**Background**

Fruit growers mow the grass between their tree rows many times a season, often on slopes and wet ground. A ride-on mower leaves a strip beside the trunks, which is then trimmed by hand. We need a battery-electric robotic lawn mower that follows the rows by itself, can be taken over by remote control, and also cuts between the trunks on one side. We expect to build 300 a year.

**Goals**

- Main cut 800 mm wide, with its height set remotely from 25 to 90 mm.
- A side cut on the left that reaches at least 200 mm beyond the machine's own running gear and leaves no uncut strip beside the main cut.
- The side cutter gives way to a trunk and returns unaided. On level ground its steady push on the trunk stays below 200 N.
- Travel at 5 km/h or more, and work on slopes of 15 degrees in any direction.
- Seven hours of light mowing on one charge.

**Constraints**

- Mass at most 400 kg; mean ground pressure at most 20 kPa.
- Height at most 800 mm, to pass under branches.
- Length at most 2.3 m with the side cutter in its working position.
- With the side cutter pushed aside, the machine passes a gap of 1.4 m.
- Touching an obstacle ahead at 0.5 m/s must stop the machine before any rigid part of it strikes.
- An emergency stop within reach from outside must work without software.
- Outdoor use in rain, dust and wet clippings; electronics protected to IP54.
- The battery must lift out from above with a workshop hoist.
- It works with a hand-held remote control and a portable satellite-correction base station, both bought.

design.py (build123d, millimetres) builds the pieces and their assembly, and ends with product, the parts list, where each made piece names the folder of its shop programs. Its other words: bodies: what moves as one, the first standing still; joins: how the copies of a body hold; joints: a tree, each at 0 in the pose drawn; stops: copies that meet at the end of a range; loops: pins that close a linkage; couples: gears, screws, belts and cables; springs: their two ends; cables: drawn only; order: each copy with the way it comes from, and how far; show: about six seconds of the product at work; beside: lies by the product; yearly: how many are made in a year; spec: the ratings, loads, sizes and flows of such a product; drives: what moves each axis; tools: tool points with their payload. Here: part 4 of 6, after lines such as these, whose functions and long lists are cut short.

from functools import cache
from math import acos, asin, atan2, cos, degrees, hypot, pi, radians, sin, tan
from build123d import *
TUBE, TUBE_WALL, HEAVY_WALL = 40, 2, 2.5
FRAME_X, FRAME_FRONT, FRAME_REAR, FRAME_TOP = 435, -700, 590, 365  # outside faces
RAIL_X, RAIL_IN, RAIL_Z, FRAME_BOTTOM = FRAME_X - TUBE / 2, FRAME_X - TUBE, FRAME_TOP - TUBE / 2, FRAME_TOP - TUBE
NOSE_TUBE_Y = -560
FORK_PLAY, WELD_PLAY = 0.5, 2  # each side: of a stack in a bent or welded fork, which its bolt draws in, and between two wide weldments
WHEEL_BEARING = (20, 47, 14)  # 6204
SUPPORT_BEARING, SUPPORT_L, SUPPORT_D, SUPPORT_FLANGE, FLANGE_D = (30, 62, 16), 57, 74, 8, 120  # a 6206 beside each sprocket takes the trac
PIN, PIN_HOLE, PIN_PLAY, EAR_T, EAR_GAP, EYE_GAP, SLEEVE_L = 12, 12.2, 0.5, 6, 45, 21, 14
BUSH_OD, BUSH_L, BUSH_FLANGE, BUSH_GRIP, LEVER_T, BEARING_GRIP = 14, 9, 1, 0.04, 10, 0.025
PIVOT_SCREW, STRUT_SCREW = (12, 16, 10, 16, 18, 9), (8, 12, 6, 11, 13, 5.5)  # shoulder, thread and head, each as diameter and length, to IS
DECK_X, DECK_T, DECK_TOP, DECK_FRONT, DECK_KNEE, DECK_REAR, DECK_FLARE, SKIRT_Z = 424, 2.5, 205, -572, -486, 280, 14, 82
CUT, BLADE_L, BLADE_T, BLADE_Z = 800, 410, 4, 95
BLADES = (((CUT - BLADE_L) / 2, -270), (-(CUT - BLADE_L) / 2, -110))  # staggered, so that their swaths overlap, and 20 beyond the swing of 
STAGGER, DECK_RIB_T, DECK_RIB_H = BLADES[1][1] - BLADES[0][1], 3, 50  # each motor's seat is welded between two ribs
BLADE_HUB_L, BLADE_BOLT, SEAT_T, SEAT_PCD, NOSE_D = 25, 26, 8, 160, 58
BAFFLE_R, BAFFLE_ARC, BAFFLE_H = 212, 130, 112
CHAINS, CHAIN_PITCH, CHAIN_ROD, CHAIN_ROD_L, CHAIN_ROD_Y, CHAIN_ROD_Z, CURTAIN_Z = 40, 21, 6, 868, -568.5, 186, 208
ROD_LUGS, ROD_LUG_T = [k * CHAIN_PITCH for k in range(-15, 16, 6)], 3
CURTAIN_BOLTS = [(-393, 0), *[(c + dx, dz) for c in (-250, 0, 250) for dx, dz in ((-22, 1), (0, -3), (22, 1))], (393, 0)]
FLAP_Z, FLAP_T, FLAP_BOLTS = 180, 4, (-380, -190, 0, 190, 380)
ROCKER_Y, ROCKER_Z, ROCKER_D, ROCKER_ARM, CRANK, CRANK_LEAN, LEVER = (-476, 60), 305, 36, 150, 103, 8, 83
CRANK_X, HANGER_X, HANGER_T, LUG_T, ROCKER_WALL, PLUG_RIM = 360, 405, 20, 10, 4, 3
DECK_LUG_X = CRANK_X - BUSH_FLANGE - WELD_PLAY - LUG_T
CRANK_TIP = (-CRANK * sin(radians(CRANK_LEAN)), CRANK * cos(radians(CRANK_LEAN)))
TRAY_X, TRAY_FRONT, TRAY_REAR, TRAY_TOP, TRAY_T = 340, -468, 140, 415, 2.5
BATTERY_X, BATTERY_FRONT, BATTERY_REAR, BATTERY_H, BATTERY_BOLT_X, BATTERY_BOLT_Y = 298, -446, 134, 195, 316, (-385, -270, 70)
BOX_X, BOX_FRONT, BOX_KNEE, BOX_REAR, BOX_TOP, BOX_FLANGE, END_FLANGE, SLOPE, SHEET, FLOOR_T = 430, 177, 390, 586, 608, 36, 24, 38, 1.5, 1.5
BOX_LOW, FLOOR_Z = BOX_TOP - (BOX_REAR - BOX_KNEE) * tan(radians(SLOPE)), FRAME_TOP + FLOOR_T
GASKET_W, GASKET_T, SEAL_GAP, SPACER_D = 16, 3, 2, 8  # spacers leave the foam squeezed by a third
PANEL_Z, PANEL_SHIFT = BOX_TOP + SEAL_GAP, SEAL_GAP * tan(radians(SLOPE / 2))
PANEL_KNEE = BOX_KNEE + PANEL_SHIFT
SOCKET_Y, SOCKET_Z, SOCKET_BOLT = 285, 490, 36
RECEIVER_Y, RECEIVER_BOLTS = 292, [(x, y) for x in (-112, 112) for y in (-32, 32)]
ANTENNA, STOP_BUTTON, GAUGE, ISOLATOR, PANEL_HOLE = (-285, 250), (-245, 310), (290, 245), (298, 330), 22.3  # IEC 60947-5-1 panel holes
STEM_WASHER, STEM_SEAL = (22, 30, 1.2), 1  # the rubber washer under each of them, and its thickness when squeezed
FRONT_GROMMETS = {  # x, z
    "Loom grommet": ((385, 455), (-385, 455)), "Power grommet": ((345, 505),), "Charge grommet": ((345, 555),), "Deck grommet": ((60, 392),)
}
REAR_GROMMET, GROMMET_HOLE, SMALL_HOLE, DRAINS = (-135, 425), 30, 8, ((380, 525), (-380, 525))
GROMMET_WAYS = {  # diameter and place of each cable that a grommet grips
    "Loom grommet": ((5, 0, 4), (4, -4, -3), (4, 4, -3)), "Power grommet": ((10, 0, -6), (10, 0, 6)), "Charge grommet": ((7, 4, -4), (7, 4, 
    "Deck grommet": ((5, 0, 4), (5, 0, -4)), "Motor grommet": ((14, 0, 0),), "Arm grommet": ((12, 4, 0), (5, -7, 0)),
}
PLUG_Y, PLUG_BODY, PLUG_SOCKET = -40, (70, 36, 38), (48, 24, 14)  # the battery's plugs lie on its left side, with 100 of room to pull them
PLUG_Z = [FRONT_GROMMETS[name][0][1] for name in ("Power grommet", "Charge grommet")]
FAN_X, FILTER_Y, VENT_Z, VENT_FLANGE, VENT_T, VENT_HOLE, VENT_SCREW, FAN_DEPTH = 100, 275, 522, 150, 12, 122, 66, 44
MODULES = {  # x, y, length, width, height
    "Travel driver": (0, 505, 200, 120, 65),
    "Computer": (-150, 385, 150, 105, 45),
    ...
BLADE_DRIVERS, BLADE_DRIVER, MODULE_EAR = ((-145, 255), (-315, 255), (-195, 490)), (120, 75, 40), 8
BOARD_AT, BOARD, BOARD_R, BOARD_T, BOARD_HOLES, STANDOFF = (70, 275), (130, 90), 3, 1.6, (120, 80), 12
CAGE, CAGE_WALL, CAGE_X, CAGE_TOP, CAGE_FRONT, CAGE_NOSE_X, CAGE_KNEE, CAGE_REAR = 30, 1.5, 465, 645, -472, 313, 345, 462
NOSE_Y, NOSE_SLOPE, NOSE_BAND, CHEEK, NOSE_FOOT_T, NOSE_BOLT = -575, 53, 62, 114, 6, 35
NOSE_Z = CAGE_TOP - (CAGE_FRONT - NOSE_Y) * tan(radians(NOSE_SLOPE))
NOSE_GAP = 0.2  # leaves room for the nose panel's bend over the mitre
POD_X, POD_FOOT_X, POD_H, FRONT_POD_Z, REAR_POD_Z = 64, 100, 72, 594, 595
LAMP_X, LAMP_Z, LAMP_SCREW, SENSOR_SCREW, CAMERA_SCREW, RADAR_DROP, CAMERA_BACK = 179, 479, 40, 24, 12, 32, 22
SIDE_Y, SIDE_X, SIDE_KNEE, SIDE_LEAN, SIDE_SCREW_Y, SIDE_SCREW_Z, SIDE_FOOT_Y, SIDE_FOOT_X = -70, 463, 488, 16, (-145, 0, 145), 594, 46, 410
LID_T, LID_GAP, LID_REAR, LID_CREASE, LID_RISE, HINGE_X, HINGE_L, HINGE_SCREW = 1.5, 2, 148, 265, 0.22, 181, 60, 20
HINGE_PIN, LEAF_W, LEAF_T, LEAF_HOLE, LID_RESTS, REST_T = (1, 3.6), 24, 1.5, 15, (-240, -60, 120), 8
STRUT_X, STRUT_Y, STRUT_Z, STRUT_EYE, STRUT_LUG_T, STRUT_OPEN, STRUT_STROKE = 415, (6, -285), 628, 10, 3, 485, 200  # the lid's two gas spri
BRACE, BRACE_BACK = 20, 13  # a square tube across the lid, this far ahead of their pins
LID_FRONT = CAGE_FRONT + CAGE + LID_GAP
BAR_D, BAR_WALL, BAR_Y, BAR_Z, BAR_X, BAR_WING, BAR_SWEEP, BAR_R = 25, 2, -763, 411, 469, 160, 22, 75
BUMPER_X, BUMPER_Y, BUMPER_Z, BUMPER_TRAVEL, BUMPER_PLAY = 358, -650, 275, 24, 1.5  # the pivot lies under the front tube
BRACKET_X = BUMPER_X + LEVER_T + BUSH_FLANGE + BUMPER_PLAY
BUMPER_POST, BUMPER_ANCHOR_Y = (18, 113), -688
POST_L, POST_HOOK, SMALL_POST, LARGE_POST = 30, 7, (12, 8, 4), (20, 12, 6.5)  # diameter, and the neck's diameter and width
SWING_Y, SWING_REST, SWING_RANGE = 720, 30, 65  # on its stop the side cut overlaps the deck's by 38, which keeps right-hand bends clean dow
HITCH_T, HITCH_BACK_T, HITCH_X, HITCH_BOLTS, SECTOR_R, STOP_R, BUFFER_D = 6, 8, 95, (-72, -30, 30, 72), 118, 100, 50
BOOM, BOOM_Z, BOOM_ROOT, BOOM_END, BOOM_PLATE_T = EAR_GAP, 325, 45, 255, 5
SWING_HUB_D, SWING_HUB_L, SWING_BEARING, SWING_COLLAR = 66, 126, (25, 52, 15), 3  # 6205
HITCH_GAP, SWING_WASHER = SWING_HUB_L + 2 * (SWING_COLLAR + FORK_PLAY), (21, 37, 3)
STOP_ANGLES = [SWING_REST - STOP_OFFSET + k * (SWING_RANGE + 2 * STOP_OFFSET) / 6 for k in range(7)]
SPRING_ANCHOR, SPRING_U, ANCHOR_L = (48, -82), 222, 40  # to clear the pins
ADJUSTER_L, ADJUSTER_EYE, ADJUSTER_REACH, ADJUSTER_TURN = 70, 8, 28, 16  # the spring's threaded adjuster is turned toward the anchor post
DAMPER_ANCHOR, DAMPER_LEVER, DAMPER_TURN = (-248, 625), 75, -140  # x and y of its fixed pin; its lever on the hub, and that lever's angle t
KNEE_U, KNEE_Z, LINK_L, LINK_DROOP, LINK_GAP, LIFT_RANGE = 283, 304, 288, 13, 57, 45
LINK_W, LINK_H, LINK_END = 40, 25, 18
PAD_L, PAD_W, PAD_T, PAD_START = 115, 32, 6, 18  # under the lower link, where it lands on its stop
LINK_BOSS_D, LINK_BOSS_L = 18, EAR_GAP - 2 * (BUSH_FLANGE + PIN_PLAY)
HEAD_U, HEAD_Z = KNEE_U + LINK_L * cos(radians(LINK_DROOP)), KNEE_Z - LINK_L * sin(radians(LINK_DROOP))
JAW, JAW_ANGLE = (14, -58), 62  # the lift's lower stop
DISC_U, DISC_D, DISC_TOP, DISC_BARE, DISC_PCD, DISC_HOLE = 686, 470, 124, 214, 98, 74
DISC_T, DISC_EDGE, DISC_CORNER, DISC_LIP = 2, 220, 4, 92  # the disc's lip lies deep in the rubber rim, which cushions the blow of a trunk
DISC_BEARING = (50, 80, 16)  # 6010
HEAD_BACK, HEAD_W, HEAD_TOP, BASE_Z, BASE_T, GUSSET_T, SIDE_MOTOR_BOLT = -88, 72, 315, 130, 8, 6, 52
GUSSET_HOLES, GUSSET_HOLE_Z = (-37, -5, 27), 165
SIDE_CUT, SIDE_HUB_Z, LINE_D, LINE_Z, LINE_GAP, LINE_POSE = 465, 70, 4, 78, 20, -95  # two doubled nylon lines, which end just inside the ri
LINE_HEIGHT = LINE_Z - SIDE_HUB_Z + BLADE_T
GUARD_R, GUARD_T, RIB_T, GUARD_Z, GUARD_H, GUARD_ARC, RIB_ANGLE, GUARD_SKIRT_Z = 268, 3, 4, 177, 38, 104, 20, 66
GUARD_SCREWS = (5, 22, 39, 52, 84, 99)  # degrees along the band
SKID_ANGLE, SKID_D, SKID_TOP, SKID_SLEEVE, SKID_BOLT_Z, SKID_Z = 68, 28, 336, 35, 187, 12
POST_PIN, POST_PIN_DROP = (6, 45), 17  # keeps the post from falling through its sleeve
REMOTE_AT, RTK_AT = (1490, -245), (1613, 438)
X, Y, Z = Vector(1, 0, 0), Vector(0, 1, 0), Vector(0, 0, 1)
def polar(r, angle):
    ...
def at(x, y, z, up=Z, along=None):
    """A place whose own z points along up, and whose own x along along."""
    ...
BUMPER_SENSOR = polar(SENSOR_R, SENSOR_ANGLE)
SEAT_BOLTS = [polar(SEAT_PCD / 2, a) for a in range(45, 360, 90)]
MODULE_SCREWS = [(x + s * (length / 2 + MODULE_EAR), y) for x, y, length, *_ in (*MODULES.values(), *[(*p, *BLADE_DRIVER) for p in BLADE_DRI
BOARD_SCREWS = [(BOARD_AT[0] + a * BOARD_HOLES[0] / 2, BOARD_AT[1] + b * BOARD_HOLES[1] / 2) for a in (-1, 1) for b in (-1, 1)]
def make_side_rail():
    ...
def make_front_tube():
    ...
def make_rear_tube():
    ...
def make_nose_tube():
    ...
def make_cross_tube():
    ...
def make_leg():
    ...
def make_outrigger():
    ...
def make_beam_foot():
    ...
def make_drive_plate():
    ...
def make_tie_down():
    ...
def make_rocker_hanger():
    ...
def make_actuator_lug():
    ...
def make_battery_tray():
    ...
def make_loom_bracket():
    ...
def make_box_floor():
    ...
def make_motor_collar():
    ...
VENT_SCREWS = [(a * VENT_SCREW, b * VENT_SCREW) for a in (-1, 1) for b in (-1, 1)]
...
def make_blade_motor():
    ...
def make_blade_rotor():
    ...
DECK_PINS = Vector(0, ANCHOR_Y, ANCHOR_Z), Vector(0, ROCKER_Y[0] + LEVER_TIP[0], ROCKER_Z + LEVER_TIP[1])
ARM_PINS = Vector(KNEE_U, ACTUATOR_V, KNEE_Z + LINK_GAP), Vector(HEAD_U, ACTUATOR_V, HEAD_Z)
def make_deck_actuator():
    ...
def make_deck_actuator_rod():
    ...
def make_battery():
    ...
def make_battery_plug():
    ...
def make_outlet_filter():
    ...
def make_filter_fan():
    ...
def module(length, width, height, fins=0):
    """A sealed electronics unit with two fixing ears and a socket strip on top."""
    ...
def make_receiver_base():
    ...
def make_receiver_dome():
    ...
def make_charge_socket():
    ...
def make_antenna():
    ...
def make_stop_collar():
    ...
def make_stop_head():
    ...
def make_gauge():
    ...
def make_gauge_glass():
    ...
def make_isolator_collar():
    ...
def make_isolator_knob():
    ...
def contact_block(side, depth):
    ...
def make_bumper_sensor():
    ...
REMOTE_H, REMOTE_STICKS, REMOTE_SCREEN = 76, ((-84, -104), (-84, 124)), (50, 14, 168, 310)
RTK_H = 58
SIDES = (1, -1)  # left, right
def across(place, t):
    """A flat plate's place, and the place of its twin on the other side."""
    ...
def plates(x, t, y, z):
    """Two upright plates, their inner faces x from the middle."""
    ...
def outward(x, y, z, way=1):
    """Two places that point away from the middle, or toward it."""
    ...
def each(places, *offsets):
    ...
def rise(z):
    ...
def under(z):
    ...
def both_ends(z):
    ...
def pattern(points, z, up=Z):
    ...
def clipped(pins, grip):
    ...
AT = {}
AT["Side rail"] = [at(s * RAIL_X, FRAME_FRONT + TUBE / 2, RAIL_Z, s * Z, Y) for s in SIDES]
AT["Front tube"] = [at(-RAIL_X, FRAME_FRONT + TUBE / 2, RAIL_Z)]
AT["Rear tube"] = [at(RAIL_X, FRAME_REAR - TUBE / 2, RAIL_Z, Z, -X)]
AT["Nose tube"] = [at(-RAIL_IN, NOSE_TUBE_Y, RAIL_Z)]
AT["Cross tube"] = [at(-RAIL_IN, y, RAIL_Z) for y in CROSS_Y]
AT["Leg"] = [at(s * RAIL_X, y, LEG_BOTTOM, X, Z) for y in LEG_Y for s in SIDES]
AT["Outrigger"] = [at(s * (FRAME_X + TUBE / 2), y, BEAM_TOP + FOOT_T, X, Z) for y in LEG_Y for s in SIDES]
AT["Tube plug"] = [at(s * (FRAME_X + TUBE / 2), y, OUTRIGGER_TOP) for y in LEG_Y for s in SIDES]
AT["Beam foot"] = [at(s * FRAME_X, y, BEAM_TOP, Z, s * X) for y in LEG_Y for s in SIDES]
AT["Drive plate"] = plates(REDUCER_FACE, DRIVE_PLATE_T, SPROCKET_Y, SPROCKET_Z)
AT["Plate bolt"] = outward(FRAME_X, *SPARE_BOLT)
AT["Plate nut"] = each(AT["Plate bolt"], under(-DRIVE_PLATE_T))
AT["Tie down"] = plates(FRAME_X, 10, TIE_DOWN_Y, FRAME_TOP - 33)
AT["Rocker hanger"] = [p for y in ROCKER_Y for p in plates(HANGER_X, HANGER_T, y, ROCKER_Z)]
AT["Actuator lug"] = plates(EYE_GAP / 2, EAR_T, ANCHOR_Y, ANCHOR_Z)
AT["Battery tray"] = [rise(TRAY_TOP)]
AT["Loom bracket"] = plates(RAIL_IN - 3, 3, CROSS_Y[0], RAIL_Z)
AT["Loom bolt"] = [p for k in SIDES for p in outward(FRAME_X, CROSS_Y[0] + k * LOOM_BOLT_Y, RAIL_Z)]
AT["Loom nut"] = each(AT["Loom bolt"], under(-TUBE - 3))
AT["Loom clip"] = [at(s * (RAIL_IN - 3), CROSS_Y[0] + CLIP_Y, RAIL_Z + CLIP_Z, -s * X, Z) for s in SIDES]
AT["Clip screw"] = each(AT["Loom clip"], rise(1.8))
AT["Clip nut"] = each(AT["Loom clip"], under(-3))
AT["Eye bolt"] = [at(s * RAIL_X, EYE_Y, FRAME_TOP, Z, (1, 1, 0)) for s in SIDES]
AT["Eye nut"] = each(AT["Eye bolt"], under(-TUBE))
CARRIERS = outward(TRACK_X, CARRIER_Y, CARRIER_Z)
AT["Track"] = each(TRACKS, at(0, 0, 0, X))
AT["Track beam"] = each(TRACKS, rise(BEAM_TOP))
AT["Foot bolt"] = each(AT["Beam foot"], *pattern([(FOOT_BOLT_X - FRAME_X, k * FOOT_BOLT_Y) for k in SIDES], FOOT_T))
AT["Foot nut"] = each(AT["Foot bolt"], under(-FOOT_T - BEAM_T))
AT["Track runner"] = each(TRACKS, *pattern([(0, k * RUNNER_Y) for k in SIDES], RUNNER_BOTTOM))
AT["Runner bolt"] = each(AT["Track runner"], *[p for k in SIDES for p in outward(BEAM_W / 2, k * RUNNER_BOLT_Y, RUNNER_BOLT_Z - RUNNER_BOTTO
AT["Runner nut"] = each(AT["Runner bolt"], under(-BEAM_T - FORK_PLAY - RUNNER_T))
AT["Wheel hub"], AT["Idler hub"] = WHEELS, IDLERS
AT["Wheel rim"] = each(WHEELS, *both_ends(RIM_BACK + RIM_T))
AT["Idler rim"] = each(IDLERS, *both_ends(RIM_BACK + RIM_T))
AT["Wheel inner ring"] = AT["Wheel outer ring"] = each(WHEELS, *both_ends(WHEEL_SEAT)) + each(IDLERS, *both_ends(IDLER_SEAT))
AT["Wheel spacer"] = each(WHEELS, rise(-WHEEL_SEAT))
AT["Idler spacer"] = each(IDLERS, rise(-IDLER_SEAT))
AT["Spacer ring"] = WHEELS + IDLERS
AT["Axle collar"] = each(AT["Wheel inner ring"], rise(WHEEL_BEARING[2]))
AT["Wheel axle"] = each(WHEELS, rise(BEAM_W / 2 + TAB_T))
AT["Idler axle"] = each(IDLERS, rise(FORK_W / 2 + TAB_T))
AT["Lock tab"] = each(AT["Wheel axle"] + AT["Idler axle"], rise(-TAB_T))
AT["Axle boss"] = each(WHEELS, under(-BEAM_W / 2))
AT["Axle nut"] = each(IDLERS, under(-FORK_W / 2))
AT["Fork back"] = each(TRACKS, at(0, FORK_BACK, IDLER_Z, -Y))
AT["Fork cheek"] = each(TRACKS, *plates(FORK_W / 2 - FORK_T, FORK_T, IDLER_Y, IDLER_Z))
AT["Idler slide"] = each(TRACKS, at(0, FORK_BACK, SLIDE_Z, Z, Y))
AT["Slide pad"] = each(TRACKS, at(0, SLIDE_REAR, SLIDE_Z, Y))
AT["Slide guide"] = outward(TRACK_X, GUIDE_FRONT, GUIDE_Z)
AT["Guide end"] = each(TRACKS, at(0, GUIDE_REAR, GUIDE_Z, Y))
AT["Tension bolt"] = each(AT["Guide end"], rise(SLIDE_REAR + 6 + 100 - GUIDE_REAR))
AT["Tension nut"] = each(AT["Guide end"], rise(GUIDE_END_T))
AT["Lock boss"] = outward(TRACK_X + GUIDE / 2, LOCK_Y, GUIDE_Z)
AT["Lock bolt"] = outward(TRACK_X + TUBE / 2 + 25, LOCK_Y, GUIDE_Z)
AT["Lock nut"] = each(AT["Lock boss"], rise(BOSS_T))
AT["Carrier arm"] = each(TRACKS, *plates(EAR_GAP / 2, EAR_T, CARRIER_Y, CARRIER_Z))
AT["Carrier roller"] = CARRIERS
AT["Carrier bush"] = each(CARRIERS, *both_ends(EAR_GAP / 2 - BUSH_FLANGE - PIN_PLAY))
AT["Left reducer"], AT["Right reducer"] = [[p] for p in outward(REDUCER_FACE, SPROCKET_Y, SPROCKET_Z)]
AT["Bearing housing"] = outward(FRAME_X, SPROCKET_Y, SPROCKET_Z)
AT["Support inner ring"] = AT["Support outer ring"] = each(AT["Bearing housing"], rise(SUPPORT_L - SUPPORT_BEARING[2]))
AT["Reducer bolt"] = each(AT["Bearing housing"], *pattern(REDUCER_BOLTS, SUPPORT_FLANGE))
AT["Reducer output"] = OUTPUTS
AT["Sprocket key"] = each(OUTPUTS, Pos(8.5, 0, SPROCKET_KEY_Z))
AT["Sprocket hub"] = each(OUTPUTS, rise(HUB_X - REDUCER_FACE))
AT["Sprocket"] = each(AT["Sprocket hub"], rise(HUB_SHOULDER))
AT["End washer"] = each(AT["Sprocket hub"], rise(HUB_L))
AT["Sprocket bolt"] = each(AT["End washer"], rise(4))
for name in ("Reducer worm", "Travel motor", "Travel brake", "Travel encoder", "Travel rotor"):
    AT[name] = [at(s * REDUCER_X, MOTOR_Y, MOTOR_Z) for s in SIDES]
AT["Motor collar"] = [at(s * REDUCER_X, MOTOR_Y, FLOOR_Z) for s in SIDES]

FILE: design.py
AT["Motor key"] = each(AT["Travel rotor"], Pos(6, 0, -24))
AT["Travel motor bolt"] = each(AT["Travel motor"], *pattern(MOTOR_BOLTS, 12))

# Deck
AT["Deck top"] = [rise(DECK_TOP)]
AT["Deck side"] = plates(DECK_X - DECK_T, DECK_T, 0, DECK_TOP)
AT["Motor seat"] = pattern(BLADES, DECK_TOP)
AT["Baffle"] = [at(*p, DECK_TOP - DECK_T - BAFFLE_H, Z, polar(1, a)) for p, a in zip(BLADES, (-20, 60))]
AT["Deck lug"] = [p for y in ROCKER_Y for p in plates(DECK_LUG_X, LUG_T, y + ROCKER_ARM, ROCKER_Z)]
AT["Lug rib"] = [at(0, BLADES[0][1] - (STAGGER - DECK_RIB_T) / 2, DECK_TOP, -Y)]

AT["Deck rib"] = [at(0, y + (STAGGER + DECK_RIB_T) / 2, DECK_TOP, -Y) for _, y in BLADES]
AT["Curtain rail"] = [at(0, DECK_FRONT, CURTAIN_Z, -Y)]
AT["Curtain bolt"] = each(AT["Curtain rail"], *pattern(CURTAIN_BOLTS, DECK_T))
AT["Curtain nut"] = each(AT["Curtain bolt"], under(-2 * DECK_T))
AT["Chain rod"] = [at(CHAIN_ROD_L / 2, CHAIN_ROD_Y, CHAIN_ROD_Z, X)]
AT["Rod lug"] = [at(x - ROD_LUG_T / 2, CHAIN_ROD_Y, CHAIN_ROD_Z, X) for x in ROD_LUGS]
AT["Rod nut"] = outward(DECK_X, CHAIN_ROD_Y, CHAIN_ROD_Z)
AT["Chain"] = [at((k - (CHAINS - 1) / 2) * CHAIN_PITCH, CHAIN_ROD_Y, CHAIN_ROD_Z + CHAIN_ROD / 2) for k in range(CHAINS)]
AT["Rear flap"] = [at(0, DECK_REAR, FLAP_Z, Y, -X)]
AT["Flap strip"] = each(AT["Rear flap"], rise(FLAP_T))
AT["Flap bolt"] = each(AT["Flap strip"], *pattern([(x, 0) for x in FLAP_BOLTS], DECK_T))
AT["Flap nut"] = each(AT["Flap bolt"], under(-2 * DECK_T - FLAP_T))
AT["Blade motor"] = AT["Blade rotor"] = pattern(BLADES, BLADE_MOTOR_Z)
AT["Blade motor bolt"] = each(AT["Blade motor"], *pattern(SEAT_BOLTS, 10))
AT["Blade"] = [at(*p, BLADE_Z, Z, Y) for p in BLADES]

# Deck lift
ROCKERS = [at(0, y, ROCKER_Z, X) for y in ROCKER_Y]
TIE_X, TIE_Z = CRANK_X + LEVER_T + ROD_END[10][0] / 2, ROCKER_Z + CRANK_TIP[1]
AT["Rocker tube"] = ROCKERS
AT["Rocker plug"] = AT["Rocker bush"] = each(ROCKERS, *both_ends(ROCKER_HALF))
AT["Rocker pivot"] = each(ROCKERS, *both_ends(HANGER_X + HANGER_T))
AT["Bell crank"] = [p for y in ROCKER_Y for p in plates(CRANK_X, LEVER_T, y, ROCKER_Z)]
AT["Lift lever"] = plates(EYE_GAP / 2, EAR_T, ROCKER_Y[0], ROCKER_Z)
AT["Crank bush"] = [p for y in ROCKER_Y for p in outward(CRANK_X, y + ROCKER_ARM, ROCKER_Z, -1)]
AT["Deck screw"] = each(AT["Crank bush"], under(BUSH_FLANGE + WELD_PLAY))
AT["Tie rod"] = [at(s * TIE_X, sum(ROCKER_Y) / 2 + CRANK_TIP[0], TIE_Z, Y) for s in SIDES]
AT["Tie end"] = AT["Tie ball"] = [at(s * TIE_X, y + CRANK_TIP[0], TIE_Z, s * X, k * Y) for y, k in zip(ROCKER_Y, SIDES) for s in SIDES]
AT["Tie nut"] = each(AT["Tie end"], at(ROD_END[10][2], 0, 0, X))
AT["Tie bolt"] = each(AT["Tie ball"], rise(ROD_END[10][0] / 2))
AT["Deck actuator"] = AT["Deck actuator rod"] = [at(*DECK_PINS[0], DECK_PINS[1] - DECK_PINS[0])]
AT["Eye pin"] = [at(-EYE_GRIP / 2, p.Y, p.Z, -X, -Z) for p in DECK_PINS]

# Bump bar
AT["Bumper bracket"] = plates(BRACKET_X, LUG_T, BUMPER_Y, BUMPER_Z)
AT["Bumper arm"] = plates(BUMPER_X, LEVER_T, BUMPER_Y, BUMPER_Z)
AT["Bumper bush"] = outward(BUMPER_X + LEVER_T, BUMPER_Y, BUMPER_Z)
AT["Bumper screw"] = AT["Bumper shim"] = each(AT["Bumper bush"], under(BUSH_FLANGE + BUMPER_PLAY))
AT["Bumper sensor"] = outward(BRACKET_X + LUG_T, BUMPER_Y + BUMPER_SENSOR[0], BUMPER_Z + BUMPER_SENSOR[1])
AT["Bump bar"] = [at(0, BAR_Y, BAR_Z)]
AT["Bar plug"] = [at(s * (BAR_X + polar(BAR_WING, BAR_SWEEP)[0]), BAR_Y + polar(BAR_WING, BAR_SWEEP)[1], BAR_Z, polar(1, 90 - s * (90 - BAR_SWEEP)), Z) for s in SIDES]
SPRING_EAR_X = BUMPER_SPRING_X - POST_L + POST_HOOK
AT["Spring ear"] = plates(SPRING_EAR_X - EAR_T, EAR_T, BUMPER_ANCHOR_Y, BUMPER_SPRING_Z)
AT["Spring post"] = outward(SPRING_EAR_X, BUMPER_ANCHOR_Y, BUMPER_SPRING_Z) + outward(BUMPER_X, BUMPER_POST_Y, BUMPER_SPRING_Z, -1)
AT["Bumper spring"] = [at(*a, b - a, Z) for a, b in BUMPER_HOOKS]

# Rear box and what it holds
PANEL_TOP = PANEL_Z + SHEET
COLLAR_Z = PANEL_TOP + STEM_SEAL
AT["Box floor"] = [rise(FRAME_TOP)]
AT["Box front"] = AT["Box rear"] = AT["Box left"] = AT["Box right"] = AT["Panel gasket"] = [Location()]
AT["Top panel"] = AT["Knee strip"] = [rise(PANEL_Z)]
AT["Knee screw"] = [Location((x, PANEL_KNEE, PANEL_Z), (-SLOPE * (y > PANEL_KNEE), 0, 0)) * Pos(0, y - PANEL_KNEE, SHEET) for x, y in KNEE_HOLES]
AT["Knee nut"] = each(AT["Knee screw"], under(-2 * SHEET))
AT["Panel nut"] = each(PANEL_HOLES, under(-SHEET))
AT["Panel spacer"] = PANEL_HOLES
AT["Thumb screw"] = each(PANEL_HOLES[:2], rise(SEAL_GAP + SHEET + LID_T))
AT["Panel screw"] = each(PANEL_HOLES[2:], rise(SEAL_GAP + SHEET))
for name, spots in FRONT_GROMMETS.items():
    AT[name] = [at(x, BOX_FRONT, z, -Y) for x, z in spots]
AT["Arm grommet"] = [at(REAR_GROMMET[0], BOX_REAR, REAR_GROMMET[1], Y)]
AT["Drain valve"] = pattern(DRAINS, FRAME_TOP, -Z)
AT["Filter fan"], AT["Outlet filter"] = [FAN], [FILTER]
AT["Vent screw"] = each([FAN, FILTER], *pattern(VENT_SCREWS, VENT_T))
AT["Vent nut"] = each(AT["Vent screw"], under(-VENT_T - SHEET))
for name, (x, y, *_) in MODULES.items():
    AT[name] = [at(x, y, FLOOR_Z)]
AT["Blade driver"] = pattern(BLADE_DRIVERS, FLOOR_Z)
AT["Module screw"] = pattern(MODULE_SCREWS, FLOOR_Z + 3)
AT["Module nut"] = pattern(MODULE_SCREWS, FRAME_TOP, -Z)
AT["Standoff"] = pattern(BOARD_SCREWS, FRAME_TOP)
AT["Control board"] = [at(*BOARD_AT, FRAME_TOP + STANDOFF)]
AT["Board screw"] = each(AT["Standoff"], rise(STANDOFF + BOARD_T))
AT["Battery"] = [rise(TRAY_TOP)]
AT["Battery bolt"] = pattern([(s * BATTERY_BOLT_X, y) for y in BATTERY_BOLT_Y for s in SIDES], TRAY_TOP + 4)
AT["Battery nut"] = each(AT["Battery bolt"], under(-4 - TRAY_T))
AT["Power plug"], AT["Charge plug"] = ([at(BATTERY_X, PLUG_Y, z, X)] for z in PLUG_Z)
AT["Charge socket"] = [at(BOX_X, SOCKET_Y, SOCKET_Z, X)]
AT["Socket screw"] = each(AT["Charge socket"], *pattern([(a * SOCKET_BOLT, b * SOCKET_BOLT) for a in SIDES for b in SIDES], 6))
AT["Receiver base"] = AT["Receiver dome"] = [at(0, RECEIVER_Y, PANEL_TOP)]
AT["Receiver screw"] = each(AT["Receiver base"], *pattern(RECEIVER_BOLTS, 4))
AT["Socket nut"] = each(AT["Socket screw"], under(-6 - SHEET))
AT["Receiver nut"] = each(AT["Receiver screw"], under(-4 - SHEET))
AT["Antenna"] = [at(*ANTENNA, COLLAR_Z)]
AT["Stop collar"] = AT["Stop button"] = AT["Stop contacts"] = [at(*STOP_BUTTON, COLLAR_Z)]
AT["Gauge"] = AT["Gauge glass"] = [at(*GAUGE, COLLAR_Z)]
AT["Isolator collar"] = AT["Isolator knob"] = AT["Isolator contacts"] = [at(*ISOLATOR, COLLAR_Z)]
AT["Stem nut"] = pattern((ANTENNA, STOP_BUTTON, GAUGE, ISOLATOR), PANEL_Z, -Z)
AT["Stem washer"] = each(AT["Stem nut"], under(-SHEET))

# Cage, covers, lamps and sensors
ON_SIDE = lambda s, p: Vector(s * p.X, p.Y, p.Z)
NOSE_FACE, NOSE_BEND = NOSE_Y - NOSE_GAP, NOSE_Z + NOSE_GAP * tan(radians(NOSE_TURN / 2))
AT["Cage front"] = [at(*ON_SIDE(-1, CAGE_LINE[0]))]
AT["Cage corner"] = [at(*CAGE_LINE[0], Z, (1, 1, 0)), at(*ON_SIDE(-1, CAGE_LINE[1]), Z, (1, -1, 0))]
AT["Cage left rail"], AT["Cage right rail"] = ([at(*ON_SIDE(s, CAGE_LINE[1]), Z, Y)] for s in SIDES)
AT["Cage slope"] = [at(*ON_SIDE(s, CAGE_LINE[2]), SLOPE_OUT, CAGE_LINE[3] - CAGE_LINE[2]) for s in SIDES]
AT["Cage left post"], AT["Cage right post"] = ([at(*ON_SIDE(s, CAGE_LINE[3]), Y, -Z)] for s in SIDES)
AT["Nose strut"] = [at(*ON_SIDE(s, NOSE_KNEE), NOSE_OUT, NOSE_UP) for s in SIDES]
AT["Nose post"] = [at(s * POST_X, NOSE_KNEE.Y, FRAME_TOP + NOSE_FOOT_T, -Y, Z) for s in SIDES]
AT["Nose foot"] = [at(s * POST_X, NOSE_TUBE_Y, FRAME_TOP) for s in SIDES]
AT["Nose panel"] = [at(0, NOSE_FACE, NOSE_BEND, NOSE_OUT)]
AT["Nose cheek"] = across(CHEEK_PLANE.location, SHEET)
AT["Panel strip"] = plates(SIDE_X - SHEET - 3, 3, SIDE_Y, SIDE_SCREW_Z)
AT["Nose bolt"] = each(AT["Nose foot"], *pattern([(k * NOSE_BOLT, 0) for k in SIDES], NOSE_FOOT_T))
AT["Nose nut"] = each(AT["Nose bolt"], under(-NOSE_FOOT_T - TUBE))
AT["Post screw"] = outward(FRAME_X + CAGE_WALL, CAGE_LINE[4].Y, RAIL_Z)
AT["Post nut"] = each(AT["Post screw"], under(-CAGE_WALL - TUBE))
AT["Front pod"] = [at(0, NOSE_FACE + (FRONT_POD_Z - POD_H - NOSE_BEND) / tan(radians(NOSE_SLOPE)) - SHEET / NOSE_UP.Z, FRONT_POD_Z)]
AT["Rear pod"] = [at(0, PANEL_KNEE + (PANEL_Z - REAR_POD_Z + POD_H) / tan(radians(SLOPE)) + SHEET / SLOPE_OUT.Y, REAR_POD_Z, Z, -X)]
PODS = AT["Front pod"] + AT["Rear pod"]
AT["Radar"] = each(PODS, at(0, -SHEET, -RADAR_DROP, -Y))
AT["Radar screw"] = each(AT["Radar"], *pattern([(k * SENSOR_SCREW, 0) for k in SIDES], -SHEET, -Z))
AT["Camera"] = each(PODS, Pos(0, CAMERA_BACK, SHEET))
AT["Camera grommet"] = AT["Camera"]
AT["Camera screw"] = each(AT["Camera"], *pattern([(k * CAMERA_SCREW, 0) for k in SIDES], -SHEET, -Z))
AT["Lamp"] = AT["Lamp lens"] = [at(s * LAMP_X, NOSE_FACE - SHEET, LAMP_Z + NOSE_BEND - NOSE_Z, -Y) for s in SIDES]
AT["Lamp screw"] = each(AT["Lamp"], *pattern([(k * LAMP_SCREW, 0) for k in SIDES], -SHEET, -Z))
AT["Side panel"] = [at(s * SIDE_X, SIDE_Y, SIDE_KNEE, s * X, s * Y) for s in SIDES]
AT["Side screw"] = [p for y in SIDE_SCREW_Y for p in outward(SIDE_X, SIDE_Y + y, SIDE_SCREW_Z)]
AT["Strip nut"] = each(AT["Side screw"], under(-SHEET - 3))
AT["Side bolt"] = pattern([(s * SIDE_FOOT_X, SIDE_Y + k * SIDE_FOOT_Y) for k in SIDES for s in SIDES], FRAME_TOP + SHEET)
AT["Side nut"] = each(AT["Side bolt"], under(-SHEET - TUBE))
AT["Crush sleeve"] = each(AT["Loom bolt"] + AT["Side nut"] + AT["Nose nut"], rise(-TUBE))
AT["Eye sleeve"] = each(AT["Eye nut"] + AT["Post nut"], rise(-TUBE))
AT["Lid"] = [rise(CAGE_TOP)]
AT["Cage leaf"] = AT["Lid leaf"] = [at(s * HINGE_X, CAGE_FRONT + CAGE, CAGE_TOP) for s in SIDES]
AT["Hinge nut"] = pattern([(x, CAGE_FRONT + CAGE - LEAF_HOLE) for x in HINGE_SCREW_X], CAGE_TOP)
AT["Lid screw"] = pattern([(x, LID_FRONT + BROW_SCREW[0]) for x in HINGE_SCREW_X], CAGE_TOP + BROW_SCREW[1], BROW_OUT)
AT["Lid nut"] = each(AT["Lid screw"], under(-LID_T - LEAF_T))
AT["Hinge screw"] = each(AT["Hinge nut"], rise(LEAF_T))
AT["Lid brace"] = [at(-STRUT_X, STRUT_Y[1] - BRACE_BACK - BRACE / 2, CAGE_TOP - LID_T - BRACE / 2)]
AT["Lid rest"] = [p for y in LID_RESTS for p in plates(CAGE_X - CAGE - REST_T, REST_T, y, CAGE_TOP - LID_T)]
AT["Strut boss"], AT["Strut lug"] = outward(STRUT_X, STRUT_Y[0], STRUT_Z), plates(STRUT_X, STRUT_LUG_T, STRUT_Y[1], STRUT_Z)
AT["Strut screw"] = [p for y in STRUT_Y for p in outward(STRUT_X, y, STRUT_Z, -1)]
AT["Strut nut"] = each(AT["Strut screw"][2:], under(-STRUT_LUG_T))
AT["Lid strut"] = AT["Strut rod"] = [at(*ON_SIDE(s, STRUT_PINS[0]), -Y) for s in SIDES]

# Swing arm
SWING = [at(0, SWING_Y, BOOM_Z)]
ARM = at(0, SWING_Y, 0, Z, polar(1, SWING_REST))
LINK_WAY, LINK_UP = (Vector(cos(radians(a)), 0, sin(radians(a))) for a in (-LINK_DROOP, 90 - LINK_DROOP))
JAW_WAY, JAW_SLANT = Vector(cos(radians(JAW_ANGLE)), 0, sin(radians(JAW_ANGLE))), radians(90 - LINK_DROOP - JAW_ANGLE)
JAW_REACH = (-LINK_H / 2 - PAD_T - LINK_UP.dot(Vector(JAW[0], 0, JAW[1]))) / cos(JAW_SLANT) - 4.4 * tan(JAW_SLANT)
KNEE_PINS = [ARM * at(KNEE_U, 0, KNEE_Z + dz, -Y, -Z) for dz in (0, LINK_GAP)]
HEAD_PINS = [ARM * at(HEAD_U, 0, HEAD_Z + dz, -Y, -Z) for dz in (0, LINK_GAP)]
UPPER_PINS, LOWER_PINS = [KNEE_PINS[1], HEAD_PINS[1]], [KNEE_PINS[0], HEAD_PINS[0]]


def arm_plates(u, v, t, z):
    return [ARM * at(u, k, z, -Y) for k in (-v, v + t)]


AT["Hitch back"] = [at(0, FRAME_REAR, BOOM_Z, Y, -X)]
AT["Hitch plate"] = each(SWING, rise(HITCH_GAP / 2), rise(-HITCH_GAP / 2 - HITCH_T))
AT["Hitch bolt"] = [at(x, FRAME_REAR + HITCH_BACK_T, RAIL_Z, Y) for x in HITCH_BOLTS]
AT["Hitch nut"] = each(AT["Hitch bolt"], under(-HITCH_BACK_T - TUBE))
AT["Hitch sleeve"] = each(AT["Hitch nut"], rise(-TUBE))
AT["Swing hub"] = SWING
AT["Swing inner ring"] = AT["Swing outer ring"] = each(SWING, *both_ends(SWING_HUB_L / 2 - SWING_BEARING[2]))
AT["Swing spacer"] = each(SWING, rise(SWING_BEARING[2] - SWING_HUB_L / 2))
AT["Swing collar"] = each(SWING, *both_ends(SWING_HUB_L / 2))
AT["Swing pin"] = each(SWING, rise(STOP_GRIP / 2))
AT["Swing washer"] = each(SWING, under(-STOP_GRIP / 2))
AT["Swing nut"] = each(AT["Swing washer"], rise(SWING_WASHER[2]))
AT["Stop pin"] = each(SWING, *pattern([polar(STOP_R, a) for a in (STOP_ANGLES[0], STOP_ANGLES[-1])], 0))
AT["Buffer"] = AT["Stop sleeve"] = each(AT["Stop pin"], rise(PIN_PLAY - HITCH_GAP / 2))
AT["Boom"] = [ARM * Pos(BOOM_ROOT, 0, BOOM_Z)]
AT["Boom plate"] = [ARM * rise(BOOM_Z + dz) for dz in (BOOM / 2, -BOOM / 2 - BOOM_PLATE_T)]
AT["Anchor post"] = [at(SPRING_ANCHOR[0], SWING_Y + SPRING_ANCHOR[1], BOOM_Z + s * STOP_GRIP / 2, s * Z) for s in SPRING_LEVELS]
AT["Spring adjuster"] = [at(ADJUSTER_AT.X, ADJUSTER_AT.Y, z, ADJUSTER_WAY, s * Z.cross(ADJUSTER_WAY)) for s, z in SPRING_LEVELS.items()]
AT["Spring lug"] = each(AT["Spring adjuster"], rise(ADJUSTER_REACH - LUG_T / 2))
AT["Adjuster nut"] = each(AT["Spring lug"], under(0), rise(LUG_T))
AT["Swing spring"] = [at(*a, b - a, Z.cross(b - a)) for a, b in SWING_HOOKS]
AT["Damper lug"] = [at(*DAMPER_ANCHOR, FRAME_BOTTOM - LUG_T)]
AT["Damper lever"] = [at(0, SWING_Y, FRAME_BOTTOM - LUG_T, Z, polar(1, SWING_REST + DAMPER_TURN))]
AT["Damper screw"] = [at(p.X, p.Y, FRAME_BOTTOM) for p in DAMPER_PINS]
AT["Swing damper"] = AT["Damper rod"] = [at(*DAMPER_PINS[0], DAMPER_PINS[1] - DAMPER_PINS[0], Z)]
AT["Knee plate"] = arm_plates(KNEE_U, EAR_GAP / 2, EAR_T, KNEE_Z)
AT["Jaw plate"] = [ARM * at(KNEE_U + JAW[0], 0, KNEE_Z + JAW[1], JAW_WAY, Y.cross(JAW_WAY))]
AT["Jaw bolt"] = each(AT["Jaw plate"], under(JAW_REACH - 80))
AT["Jaw nut"] = each(AT["Jaw plate"], under(0))
AT["Lower link"] = [ARM * at(KNEE_U, 0, KNEE_Z, LINK_UP, LINK_WAY) * Pos(-LINK_END, 0)]
AT["Link pad"] = each(AT["Lower link"], Pos(LINK_END + PAD_START, 0, -LINK_H / 2 - PAD_T))
AT["Link boss"] = each(LOWER_PINS, rise(-LINK_BOSS_L / 2))
AT["Link bush"] = each(LOWER_PINS, *both_ends(LINK_BOSS_L / 2))
AT["Upper link"] = [ARM * at((KNEE_U + HEAD_U) / 2, 0, (KNEE_Z + HEAD_Z) / 2 + LINK_GAP, LINK_WAY, Y)]
AT["Link end"] = AT["Link ball"] = [ARM * at(u, 0, z + LINK_GAP, -Y, k * LINK_WAY) for u, z, k in ((KNEE_U, KNEE_Z, 1), (HEAD_U, HEAD_Z, -1))]
AT["Link nut"] = each(AT["Link end"], at(ROD_END[12][2], 0, 0, X))
AT["Pin sleeve"] = each(UPPER_PINS, *both_ends(ROD_END[12][0] / 2)) + each([KNEE_PINS[1], HEAD_PINS[0]], under(-LINK_GRIP / 2))
AT["Link pin"] = each([*CARRIERS, KNEE_PINS[0], HEAD_PINS[1]], rise(LINK_GRIP / 2))
AT["Long pin"] = each([KNEE_PINS[1], HEAD_PINS[0]], rise(LINK_GRIP / 2))
AT["Pin clip"] = clipped(AT["Link pin"], LINK_GRIP) + clipped(AT["Long pin"], LONG_GRIP) + clipped(AT["Eye pin"], EYE_GRIP) + each(AT["Stop pin"], *both_ends((STOP_GRIP + PIN_PLAY) / 2 + 0.05))
AT["Arm actuator"] = AT["Arm actuator rod"] = [ARM * at(*ARM_PINS[0], ARM_PINS[1] - ARM_PINS[0], Y)]

# Side head
HEAD = ARM * Pos(DISC_U, 0)


def on_guard(r, angle, z):
    """A place on the guard that points outward, with its y upright."""
    return HEAD * at(*polar(r, GUARD_START + angle), z, polar(1, GUARD_START + angle), polar(1, GUARD_START + angle + 90))


AT["Head ear"] = arm_plates(HEAD_U, EAR_GAP / 2, EAR_T, HEAD_Z)
AT["Head back"] = [HEAD * at(HEAD_BACK, 0, BASE_TOP, X)]
AT["Head gusset"] = arm_plates(DISC_U, HEAD_W - GUSSET_T, GUSSET_T, BASE_TOP)
AT["Head base"] = [HEAD * rise(BASE_Z)]
AT["Side motor"] = [HEAD * rise(BASE_TOP)]
AT["Side motor bolt"] = each(AT["Side motor"], *pattern(SIDE_MOTOR_BOLTS, 10))
AT["Guard disc"] = AT["Disc rim"] = AT["Disc hub"] = [HEAD * rise(DISC_TOP - DISC_T)]
AT["Disc screw"] = each(AT["Guard disc"], *pattern(DISC_SCREWS, DISC_T))
AT["Disc inner ring"] = AT["Disc outer ring"] = each(AT["Disc hub"], rise(-DISC_BEARING[2]))
AT["Disc circlip"] = each(AT["Disc inner ring"], rise(-2))
LINE_HEAD = HEAD * at(0, 0, SIDE_HUB_Z - BLADE_T, Z, polar(1, LINE_POSE))
AT["Side rotor"] = [LINE_HEAD * at(0, 0, BASE_TOP - SIDE_HUB_Z + BLADE_T, Z, -Y)]

AT["Line head"] = [LINE_HEAD]
AT["End washer"] += AT["Line head"]
AT["Cutting line"] = [LINE_HEAD * at(0, 0, LINE_HEIGHT, Z, k * X) for k in SIDES]
CUTTERS = AT["Blade"] + AT["Line head"]
AT["Blade hub"] = each(CUTTERS, at(0, 0, BLADE_T, Z, -Y))
AT["Blade key"] = each(AT["Blade hub"], Pos(6.5, 0, BLADE_HUB_L - 12))
AT["Spindle bolt"] = each(CUTTERS, under(0))
AT["Blade bolt"] = each(CUTTERS, *pattern([(k * BLADE_BOLT, 0) for k in SIDES], 0, -Z))
AT["Guard frame"] = [HEAD * at(0, GUARD_V, GUARD_Z, -Y)]
AT["Guard bolt"] = [HEAD * at(u, GUARD_V, GUSSET_HOLE_Z, Y) for u in GUSSET_HOLES]
AT["Guard rib"] = [HEAD * at(*polar(RIB_START, a), GUARD_Z, polar(1, a - 90), polar(1, a)) * rise(-RIB_T / 2) for a in (90 - RIB_ANGLE, 90 + RIB_ANGLE)]
AT["Guard band"] = [HEAD * at(0, 0, GUARD_Z, Z, polar(1, GUARD_START))]
AT["Guard skirt"] = each(AT["Guard band"], rise(GUARD_SKIRT_Z - GUARD_Z))
AT["Skirt washer"] = [on_guard(GUARD_R + FLAP_T, a, GUARD_SCREW_Z) for a in GUARD_SCREWS]
AT["Skirt screw"] = each(AT["Skirt washer"], rise(1.6))
AT["Skirt nut"] = each(AT["Skirt washer"], under(-FLAP_T - GUARD_T - 0.05))
AT["Skid hanger"] = [on_guard(GUARD_R, SKID_ANGLE, GUARD_SCREW_Z)]
SKID_MIDDLE = on_guard(SKID_R, SKID_ANGLE, SKID_BOLT_Z)
AT["Skid sleeve"] = [SKID_MIDDLE * at(0, -28, 0, Z, Y)]
AT["Skid post"] = [SKID_MIDDLE * at(0, SKID_Z + SKID_H - SKID_BOLT_Z, 0, Y, Z)]
AT["Skid"] = each(AT["Skid post"], rise(-SKID_H))
AT["Post cap"] = each(AT["Skid post"], rise(SKID_TOP - SKID_Z - SKID_H))
AT["Post pin"] = each(AT["Skid post"], at(0, -POST_PIN[1] / 2, SKID_TOP - SKID_Z - SKID_H - POST_PIN_DROP, Y))
AT["Skid bolt"] = [SKID_MIDDLE * at(SKID_SLEEVE / 2, 0, 0, X)]
AT["Skid nut"] = each(AT["Skid bolt"], under(-SKID_SLEEVE))

# Beside the mower
AT["Remote"] = AT["Remote screen"] = [at(*REMOTE_AT, 0)]
AT["Remote stick"] = each(AT["Remote"], *pattern(REMOTE_STICKS, REMOTE_H + 11))
AT["RTK unit"] = AT["RTK foot"] = [at(*RTK_AT, RTK_H, -X)]

if __name__ == "__main__":
    assembly = Compound(children=[
        *[place * make_side_rail() for place in AT["Side rail"]],  # Side rail
        *[place * make_front_tube() for place in AT["Front tube"]],  # Front tube
        *[place * make_rear_tube() for place in AT["Rear tube"]],  # Rear tube
        *[place * make_nose_tube() for place in AT["Nose tube"]],  # Nose tube
        *[place * make_cross_tube() for place in AT["Cross tube"]],  # Cross tube
        *[place * make_leg() for place in AT["Leg"]],  # Leg
        *[place * make_outrigger() for place in AT["Outrigger"]],  # Outrigger
        *[place * make_tube_plug() for place in AT["Tube plug"]],  # Tube plug
        *[place * make_beam_foot() for place in AT["Beam foot"]],  # Beam foot
        *[place * make_drive_plate() for place in AT["Drive plate"]],  # Drive plate
        *[place * hex_bolt(10, 25) for place in AT["Plate bolt"]],  # Plate bolt
        *[place * nut(10, "lock") for place in AT["Plate nut"]],  # Plate nut
        *[place * make_tie_down() for place in AT["Tie down"]],  # Tie down
        *[place * make_rocker_hanger() for place in AT["Rocker hanger"]],  # Rocker hanger
        *[place * make_actuator_lug() for place in AT["Actuator lug"]],  # Actuator lug
        *[place * make_battery_tray() for place in AT["Battery tray"]],  # Battery tray
        *[place * make_loom_bracket() for place in AT["Loom bracket"]],  # Loom bracket
        *[place * hex_bolt(8, 55) for place in AT["Loom bolt"]],  # Loom bolt
        *[place * nut(8, "lock") for place in AT["Loom nut"]],  # Loom nut
        *[place * make_loom_clip() for place in AT["Loom clip"]],  # Loom clip
        *[place * socket_screw(5, 12) for place in AT["Clip screw"]],  # Clip screw
        *[place * nut(5, "lock") for place in AT["Clip nut"]],  # Clip nut
        *[place * make_eye_bolt() for place in AT["Eye bolt"]],  # Eye bolt
        *[place * nut(10, "lock") for place in AT["Eye nut"]],  # Eye nut
        *[place * make_track() for place in AT["Track"]],  # Track
        *[place * make_track_beam() for place in AT["Track beam"]],  # Track beam
        *[place * hex_bolt(10, 25) for place in AT["Foot bolt"]],  # Foot bolt
        *[place * nut(10, "lock") for place in AT["Foot nut"]],  # Foot nut
        *[place * make_track_runner() for place in AT["Track runner"]],  # Track runner
        *[place * hex_bolt(8, 20) for place in AT["Runner bolt"]],  # Runner bolt
        *[place * nut(8, "lock") for place in AT["Runner nut"]],  # Runner nut
        *[place * make_wheel_hub() for place in AT["Wheel hub"]],  # Wheel hub
        *[place * make_wheel_rim() for place in AT["Wheel rim"]],  # Wheel rim
        *[place * make_idler_hub() for place in AT["Idler hub"]],  # Idler hub
        *[place * make_idler_rim() for place in AT["Idler rim"]],  # Idler rim
        *[place * bearing_ring(WHEEL_BEARING, False) for place in AT["Wheel inner ring"]],  # Wheel inner ring
        *[place * bearing_ring(WHEEL_BEARING, True) for place in AT["Wheel outer ring"]],  # Wheel outer ring
        *[place * make_wheel_spacer() for place in AT["Wheel spacer"]],  # Wheel spacer
        *[place * make_idler_spacer() for place in AT["Idler spacer"]],  # Idler spacer
        *[place * make_spacer_ring() for place in AT["Spacer ring"]],  # Spacer ring
        *[place * make_axle_collar() for place in AT["Axle collar"]],  # Axle collar
        *[place * make_wheel_axle() for place in AT["Wheel axle"]],  # Wheel axle
        *[place * make_idler_axle() for place in AT["Idler axle"]],  # Idler axle
        *[place * make_lock_tab() for place in AT["Lock tab"]],  # Lock tab
        *[place * make_axle_boss() for place in AT["Axle boss"]],  # Axle boss
        *[place * nut(20) for place in AT["Axle nut"]],  # Axle nut
        *[place * make_fork_back() for place in AT["Fork back"]],  # Fork back
        *[place * make_fork_cheek() for place in AT["Fork cheek"]],  # Fork cheek
        *[place * make_idler_slide() for place in AT["Idler slide"]],  # Idler slide
        *[place * make_slide_pad() for place in AT["Slide pad"]],  # Slide pad
        *[place * make_slide_guide() for place in AT["Slide guide"]],  # Slide guide
        *[place * make_guide_end() for place in AT["Guide end"]],  # Guide end
        *[place * hex_bolt(16, 100) for place in AT["Tension bolt"]],  # Tension bolt
        *[place * nut(16, "thin") for place in AT["Tension nut"]],  # Tension nut
        *[place * make_lock_boss() for place in AT["Lock boss"]],  # Lock boss
        *[place * hex_bolt(10, 25) for place in AT["Lock bolt"]],  # Lock bolt
        *[place * nut(10) for place in AT["Lock nut"]],  # Lock nut
        *[place * make_carrier_arm() for place in AT["Carrier arm"]],  # Carrier arm
        *[place * make_carrier_roller() for place in AT["Carrier roller"]],  # Carrier roller
        *[place * make_bush() for place in AT["Carrier bush"]],  # Carrier bush
        *[place * make_left_reducer() for place in AT["Left reducer"]],  # Left reducer
        *[place * make_right_reducer() for place in AT["Right reducer"]],  # Right reducer
        *[place * hex_bolt(10, 30) for place in AT["Reducer bolt"]],  # Reducer bolt
        *[place * make_bearing_housing() for place in AT["Bearing housing"]],  # Bearing housing
        *[place * bearing_ring(SUPPORT_BEARING, False) for place in AT["Support inner ring"]],  # Support inner ring
        *[place * bearing_ring(SUPPORT_BEARING, True) for place in AT["Support outer ring"]],  # Support outer ring
        *[place * make_reducer_output() for place in AT["Reducer output"]],  # Reducer output
        *[place * key(8, 7, 32) for place in AT["Sprocket key"]],  # Sprocket key
        *[place * make_sprocket_hub() for place in AT["Sprocket hub"]],  # Sprocket hub
        *[place * make_sprocket() for place in AT["Sprocket"]],  # Sprocket
        *[place * make_end_washer() for place in AT["End washer"]],  # End washer
        *[place * hex_bolt(10, 25) for place in AT["Sprocket bolt"]],  # Sprocket bolt
        *[place * make_reducer_worm() for place in AT["Reducer worm"]],  # Reducer worm
        *[place * make_travel_motor() for place in AT["Travel motor"]],  # Travel motor
        *[place * make_travel_brake() for place in AT["Travel brake"]],  # Travel brake
        *[place * make_travel_encoder() for place in AT["Travel encoder"]],  # Travel encoder
        *[place * make_travel_rotor() for place in AT["Travel rotor"]],  # Travel rotor
        *[place * make_motor_collar() for place in AT["Motor collar"]],  # Motor collar
        *[place * key(6, 6, 20) for place in AT["Motor key"]],  # Motor key
        *[place * socket_screw(8, 25, button=False) for place in AT["Travel motor bolt"]],  # Travel motor bolt
        *[place * make_deck_top() for place in AT["Deck top"]],  # Deck top
        *[place * make_deck_side() for place in AT["Deck side"]],  # Deck side
        *[place * make_motor_seat() for place in AT["Motor seat"]],  # Motor seat
        *[place * make_baffle() for place in AT["Baffle"]],  # Baffle
        *[place * make_deck_lug() for place in AT["Deck lug"]],  # Deck lug
        *[place * make_lug_rib() for place in AT["Lug rib"]],  # Lug rib
        *[place * make_deck_rib() for place in AT["Deck rib"]],  # Deck rib
        *[place * make_curtain_rail() for place in AT["Curtain rail"]],  # Curtain rail
        *[place * hex_bolt(8, 16) for place in AT["Curtain bolt"]],  # Curtain bolt
        *[place * nut(8, "lock") for place in AT["Curtain nut"]],  # Curtain nut
        *[place * turned(*shank(CHAIN_ROD, CHAIN_ROD_L), (0, 0)) for place in AT["Chain rod"]],  # Chain rod
        *[place * make_rod_lug() for place in AT["Rod lug"]],  # Rod lug
        *[place * nut(6, "lock") for place in AT["Rod nut"]],  # Rod nut
        *[place * make_chain() for place in AT["Chain"]],  # Chain
        *[place * make_rear_flap() for place in AT["Rear flap"]],  # Rear flap
        *[place * make_flap_strip() for place in AT["Flap strip"]],  # Flap strip
        *[place * hex_bolt(6, 20) for place in AT["Flap bolt"]],  # Flap bolt
        *[place * nut(6, "lock") for place in AT["Flap nut"]],  # Flap nut
        *[place * make_blade_motor() for place in AT["Blade motor"]],  # Blade motor
        *[place * make_blade_rotor() for place in AT["Blade rotor"]],  # Blade rotor
        *[place * hex_bolt(8, 20) for place in AT["Blade motor bolt"]],  # Blade motor bolt
        *[place * make_blade() for place in AT["Blade"]],  # Blade
        *[place * make_rocker_tube() for place in AT["Rocker tube"]],  # Rocker tube
        *[place * make_rocker_plug() for place in AT["Rocker plug"]],  # Rocker plug
        *[place * make_bush() for place in AT["Rocker bush"]],  # Rocker bush
        *[place * make_rocker_pivot() for place in AT["Rocker pivot"]],  # Rocker pivot
        *[place * make_bell_crank() for place in AT["Bell crank"]],  # Bell crank
        *[place * make_lift_lever() for place in AT["Lift lever"]],  # Lift lever
        *[place * make_bush() for place in AT["Crank bush"]],  # Crank bush
        *[place * shoulder_screw(*PIVOT_SCREW) for place in AT["Deck screw"]],  # Deck screw
        *[place * make_tie_rod() for place in AT["Tie rod"]],  # Tie rod
        *[place * rod_end(10) for place in AT["Tie end"]],  # Tie end
        *[place * rod_ball(10) for place in AT["Tie ball"]],  # Tie ball
        *[place * nut(10, "thin") for place in AT["Tie nut"]],  # Tie nut
        *[place * hex_bolt(10, 25) for place in AT["Tie bolt"]],  # Tie bolt
        *[place * make_deck_actuator() for place in AT["Deck actuator"]],  # Deck actuator
        *[place * make_deck_actuator_rod() for place in AT["Deck actuator rod"]],  # Deck actuator rod
        *[place * make_eye_pin() for place in AT["Eye pin"]],  # Eye pin
        *[place * make_bumper_bracket() for place in AT["Bumper bracket"]],  # Bumper bracket
        *[place * make_bumper_arm() for place in AT["Bumper arm"]],  # Bumper arm
        *[place * make_bush() for place in AT["Bumper bush"]],  # Bumper bush
        *[place * shoulder_screw(*PIVOT_SCREW) for place in AT["Bumper screw"]],  # Bumper screw
        *[place * make_bumper_shim() for place in AT["Bumper shim"]],  # Bumper shim
        *[place * make_bumper_sensor() for place in AT["Bumper sensor"]],  # Bumper sensor
        *[place * make_bump_bar() for place in AT["Bump bar"]],  # Bump bar
        *[place * round_plug(BAR_D, BAR_D - 2 * BAR_WALL, 4) for place in AT["Bar plug"]],  # Bar plug
        *[place * make_spring_ear() for place in AT["Spring ear"]],  # Spring ear
        *[place * make_spring_post() for place in AT["Spring post"]],  # Spring post
        *[place * make_bumper_spring() for place in AT["Bumper spring"]],  # Bumper spring
        *[place * make_box_floor() for place in AT["Box floor"]],  # Box floor
        *[place * make_box_front() for place in AT["Box front"]],  # Box front
        *[place * make_box_rear() for place in AT["Box rear"]],  # Box rear
        *[place * make_box_left() for place in AT["Box left"]],  # Box left
        *[place * make_box_right() for place in AT["Box right"]],  # Box right
        *[place * make_panel_gasket() for place in AT["Panel gasket"]],  # Panel gasket
        *[place * make_top_panel() for place in AT["Top panel"]],  # Top panel
        *[place * make_knee_strip() for place in AT["Knee strip"]],  # Knee strip

        *[place * socket_screw(5, 10) for place in AT["Knee screw"]],  # Knee screw
        *[place * nut(5, "lock") for place in AT["Knee nut"]],  # Knee nut
        *[place * clinch_nut(5) for place in AT["Panel nut"]],  # Panel nut
        *[place * ring(5.3, SPACER_D, 0, SEAL_GAP) for place in AT["Panel spacer"]],  # Panel spacer
        *[place * make_thumb_screw() for place in AT["Thumb screw"]],  # Thumb screw
        *[place * socket_screw(5, 10) for place in AT["Panel screw"]],  # Panel screw
        *[place * sealing_grommet(GROMMET_WAYS["Loom grommet"]) for place in AT["Loom grommet"]],  # Loom grommet
        *[place * sealing_grommet(GROMMET_WAYS["Power grommet"]) for place in AT["Power grommet"]],  # Power grommet
        *[place * sealing_grommet(GROMMET_WAYS["Deck grommet"]) for place in AT["Deck grommet"]],  # Deck grommet
        *[place * sealing_grommet(GROMMET_WAYS["Motor grommet"]) for place in AT["Motor grommet"]],  # Motor grommet
        *[place * sealing_grommet(GROMMET_WAYS["Charge grommet"]) for place in AT["Charge grommet"]],  # Charge grommet
        *[place * sealing_grommet(GROMMET_WAYS["Arm grommet"]) for place in AT["Arm grommet"]],  # Arm grommet
        *[place * make_drain_valve() for place in AT["Drain valve"]],  # Drain valve
        *[place * make_filter_fan() for place in AT["Filter fan"]],  # Filter fan
        *[place * make_outlet_filter() for place in AT["Outlet filter"]],  # Outlet filter
        *[place * socket_screw(4, 16) for place in AT["Vent screw"]],  # Vent screw
        *[place * clinch_nut(4) for place in AT["Vent nut"]],  # Vent nut
        *[place * module(*MODULES["Travel driver"][2:], fins=11) for place in AT["Travel driver"]],  # Travel driver
        *[place * module(*MODULES["Computer"][2:], fins=9) for place in AT["Computer"]],  # Computer
        *[place * module(*MODULES["Converter"][2:], fins=7) for place in AT["Converter"]],  # Converter
        *[place * module(*MODULES["Distributor"][2:]) for place in AT["Distributor"]],  # Distributor
        *[place * module(*MODULES["Contactor"][2:]) for place in AT["Contactor"]],  # Contactor
        *[place * module(*MODULES["Fuse holder"][2:]) for place in AT["Fuse holder"]],  # Fuse holder
        *[place * module(*MODULES["Control fuse"][2:]) for place in AT["Control fuse"]],  # Control fuse
        *[place * module(*MODULES["Safety relay"][2:]) for place in AT["Safety relay"]],  # Safety relay
        *[place * module(*BLADE_DRIVER, fins=7) for place in AT["Blade driver"]],  # Blade driver
        *[place * socket_screw(4, 8) for place in AT["Module screw"]],  # Module screw
        *[place * clinch_nut(4) for place in AT["Module nut"]],  # Module nut
        *[place * ring(3, 4.2, 0, STANDOFF) for place in AT["Standoff"]],  # Standoff
        *[place * make_control_board() for place in AT["Control board"]],  # Control board
        *[place * socket_screw(3, 6) for place in AT["Board screw"]],  # Board screw
        *[place * make_battery() for place in AT["Battery"]],  # Battery
        *[place * hex_bolt(8, 16) for place in AT["Battery bolt"]],  # Battery bolt
        *[place * make_battery_nut() for place in AT["Battery nut"]],  # Battery nut
        *[place * make_battery_plug() for place in AT["Power plug"]],  # Power plug
        *[place * make_battery_plug() for place in AT["Charge plug"]],  # Charge plug
        *[place * make_charge_socket() for place in AT["Charge socket"]],  # Charge socket
        *[place * socket_screw(5, 10) for place in AT["Socket screw"]],  # Socket screw
        *[place * make_receiver_base() for place in AT["Receiver base"]],  # Receiver base
        *[place * make_receiver_dome() for place in AT["Receiver dome"]],  # Receiver dome
        *[place * socket_screw(5, 10) for place in AT["Receiver screw"]],  # Receiver screw
        *[place * clinch_nut(5) for place in AT["Socket nut"]],  # Socket nut
        *[place * clinch_nut(5) for place in AT["Receiver nut"]],  # Receiver nut
        *[place * make_antenna() for place in AT["Antenna"]],  # Antenna
        *[place * make_stop_collar() for place in AT["Stop collar"]],  # Stop collar
        *[place * make_stop_head() for place in AT["Stop button"]],  # Stop button
        *[place * contact_block(36, 40) for place in AT["Stop contacts"]],  # Stop contacts
        *[place * make_gauge() for place in AT["Gauge"]],  # Gauge
        *[place * make_gauge_glass() for place in AT["Gauge glass"]],  # Gauge glass
        *[place * make_isolator_collar() for place in AT["Isolator collar"]],  # Isolator collar
        *[place * make_isolator_knob() for place in AT["Isolator knob"]],  # Isolator knob
        *[place * contact_block(50, 56) for place in AT["Isolator contacts"]],  # Isolator contacts
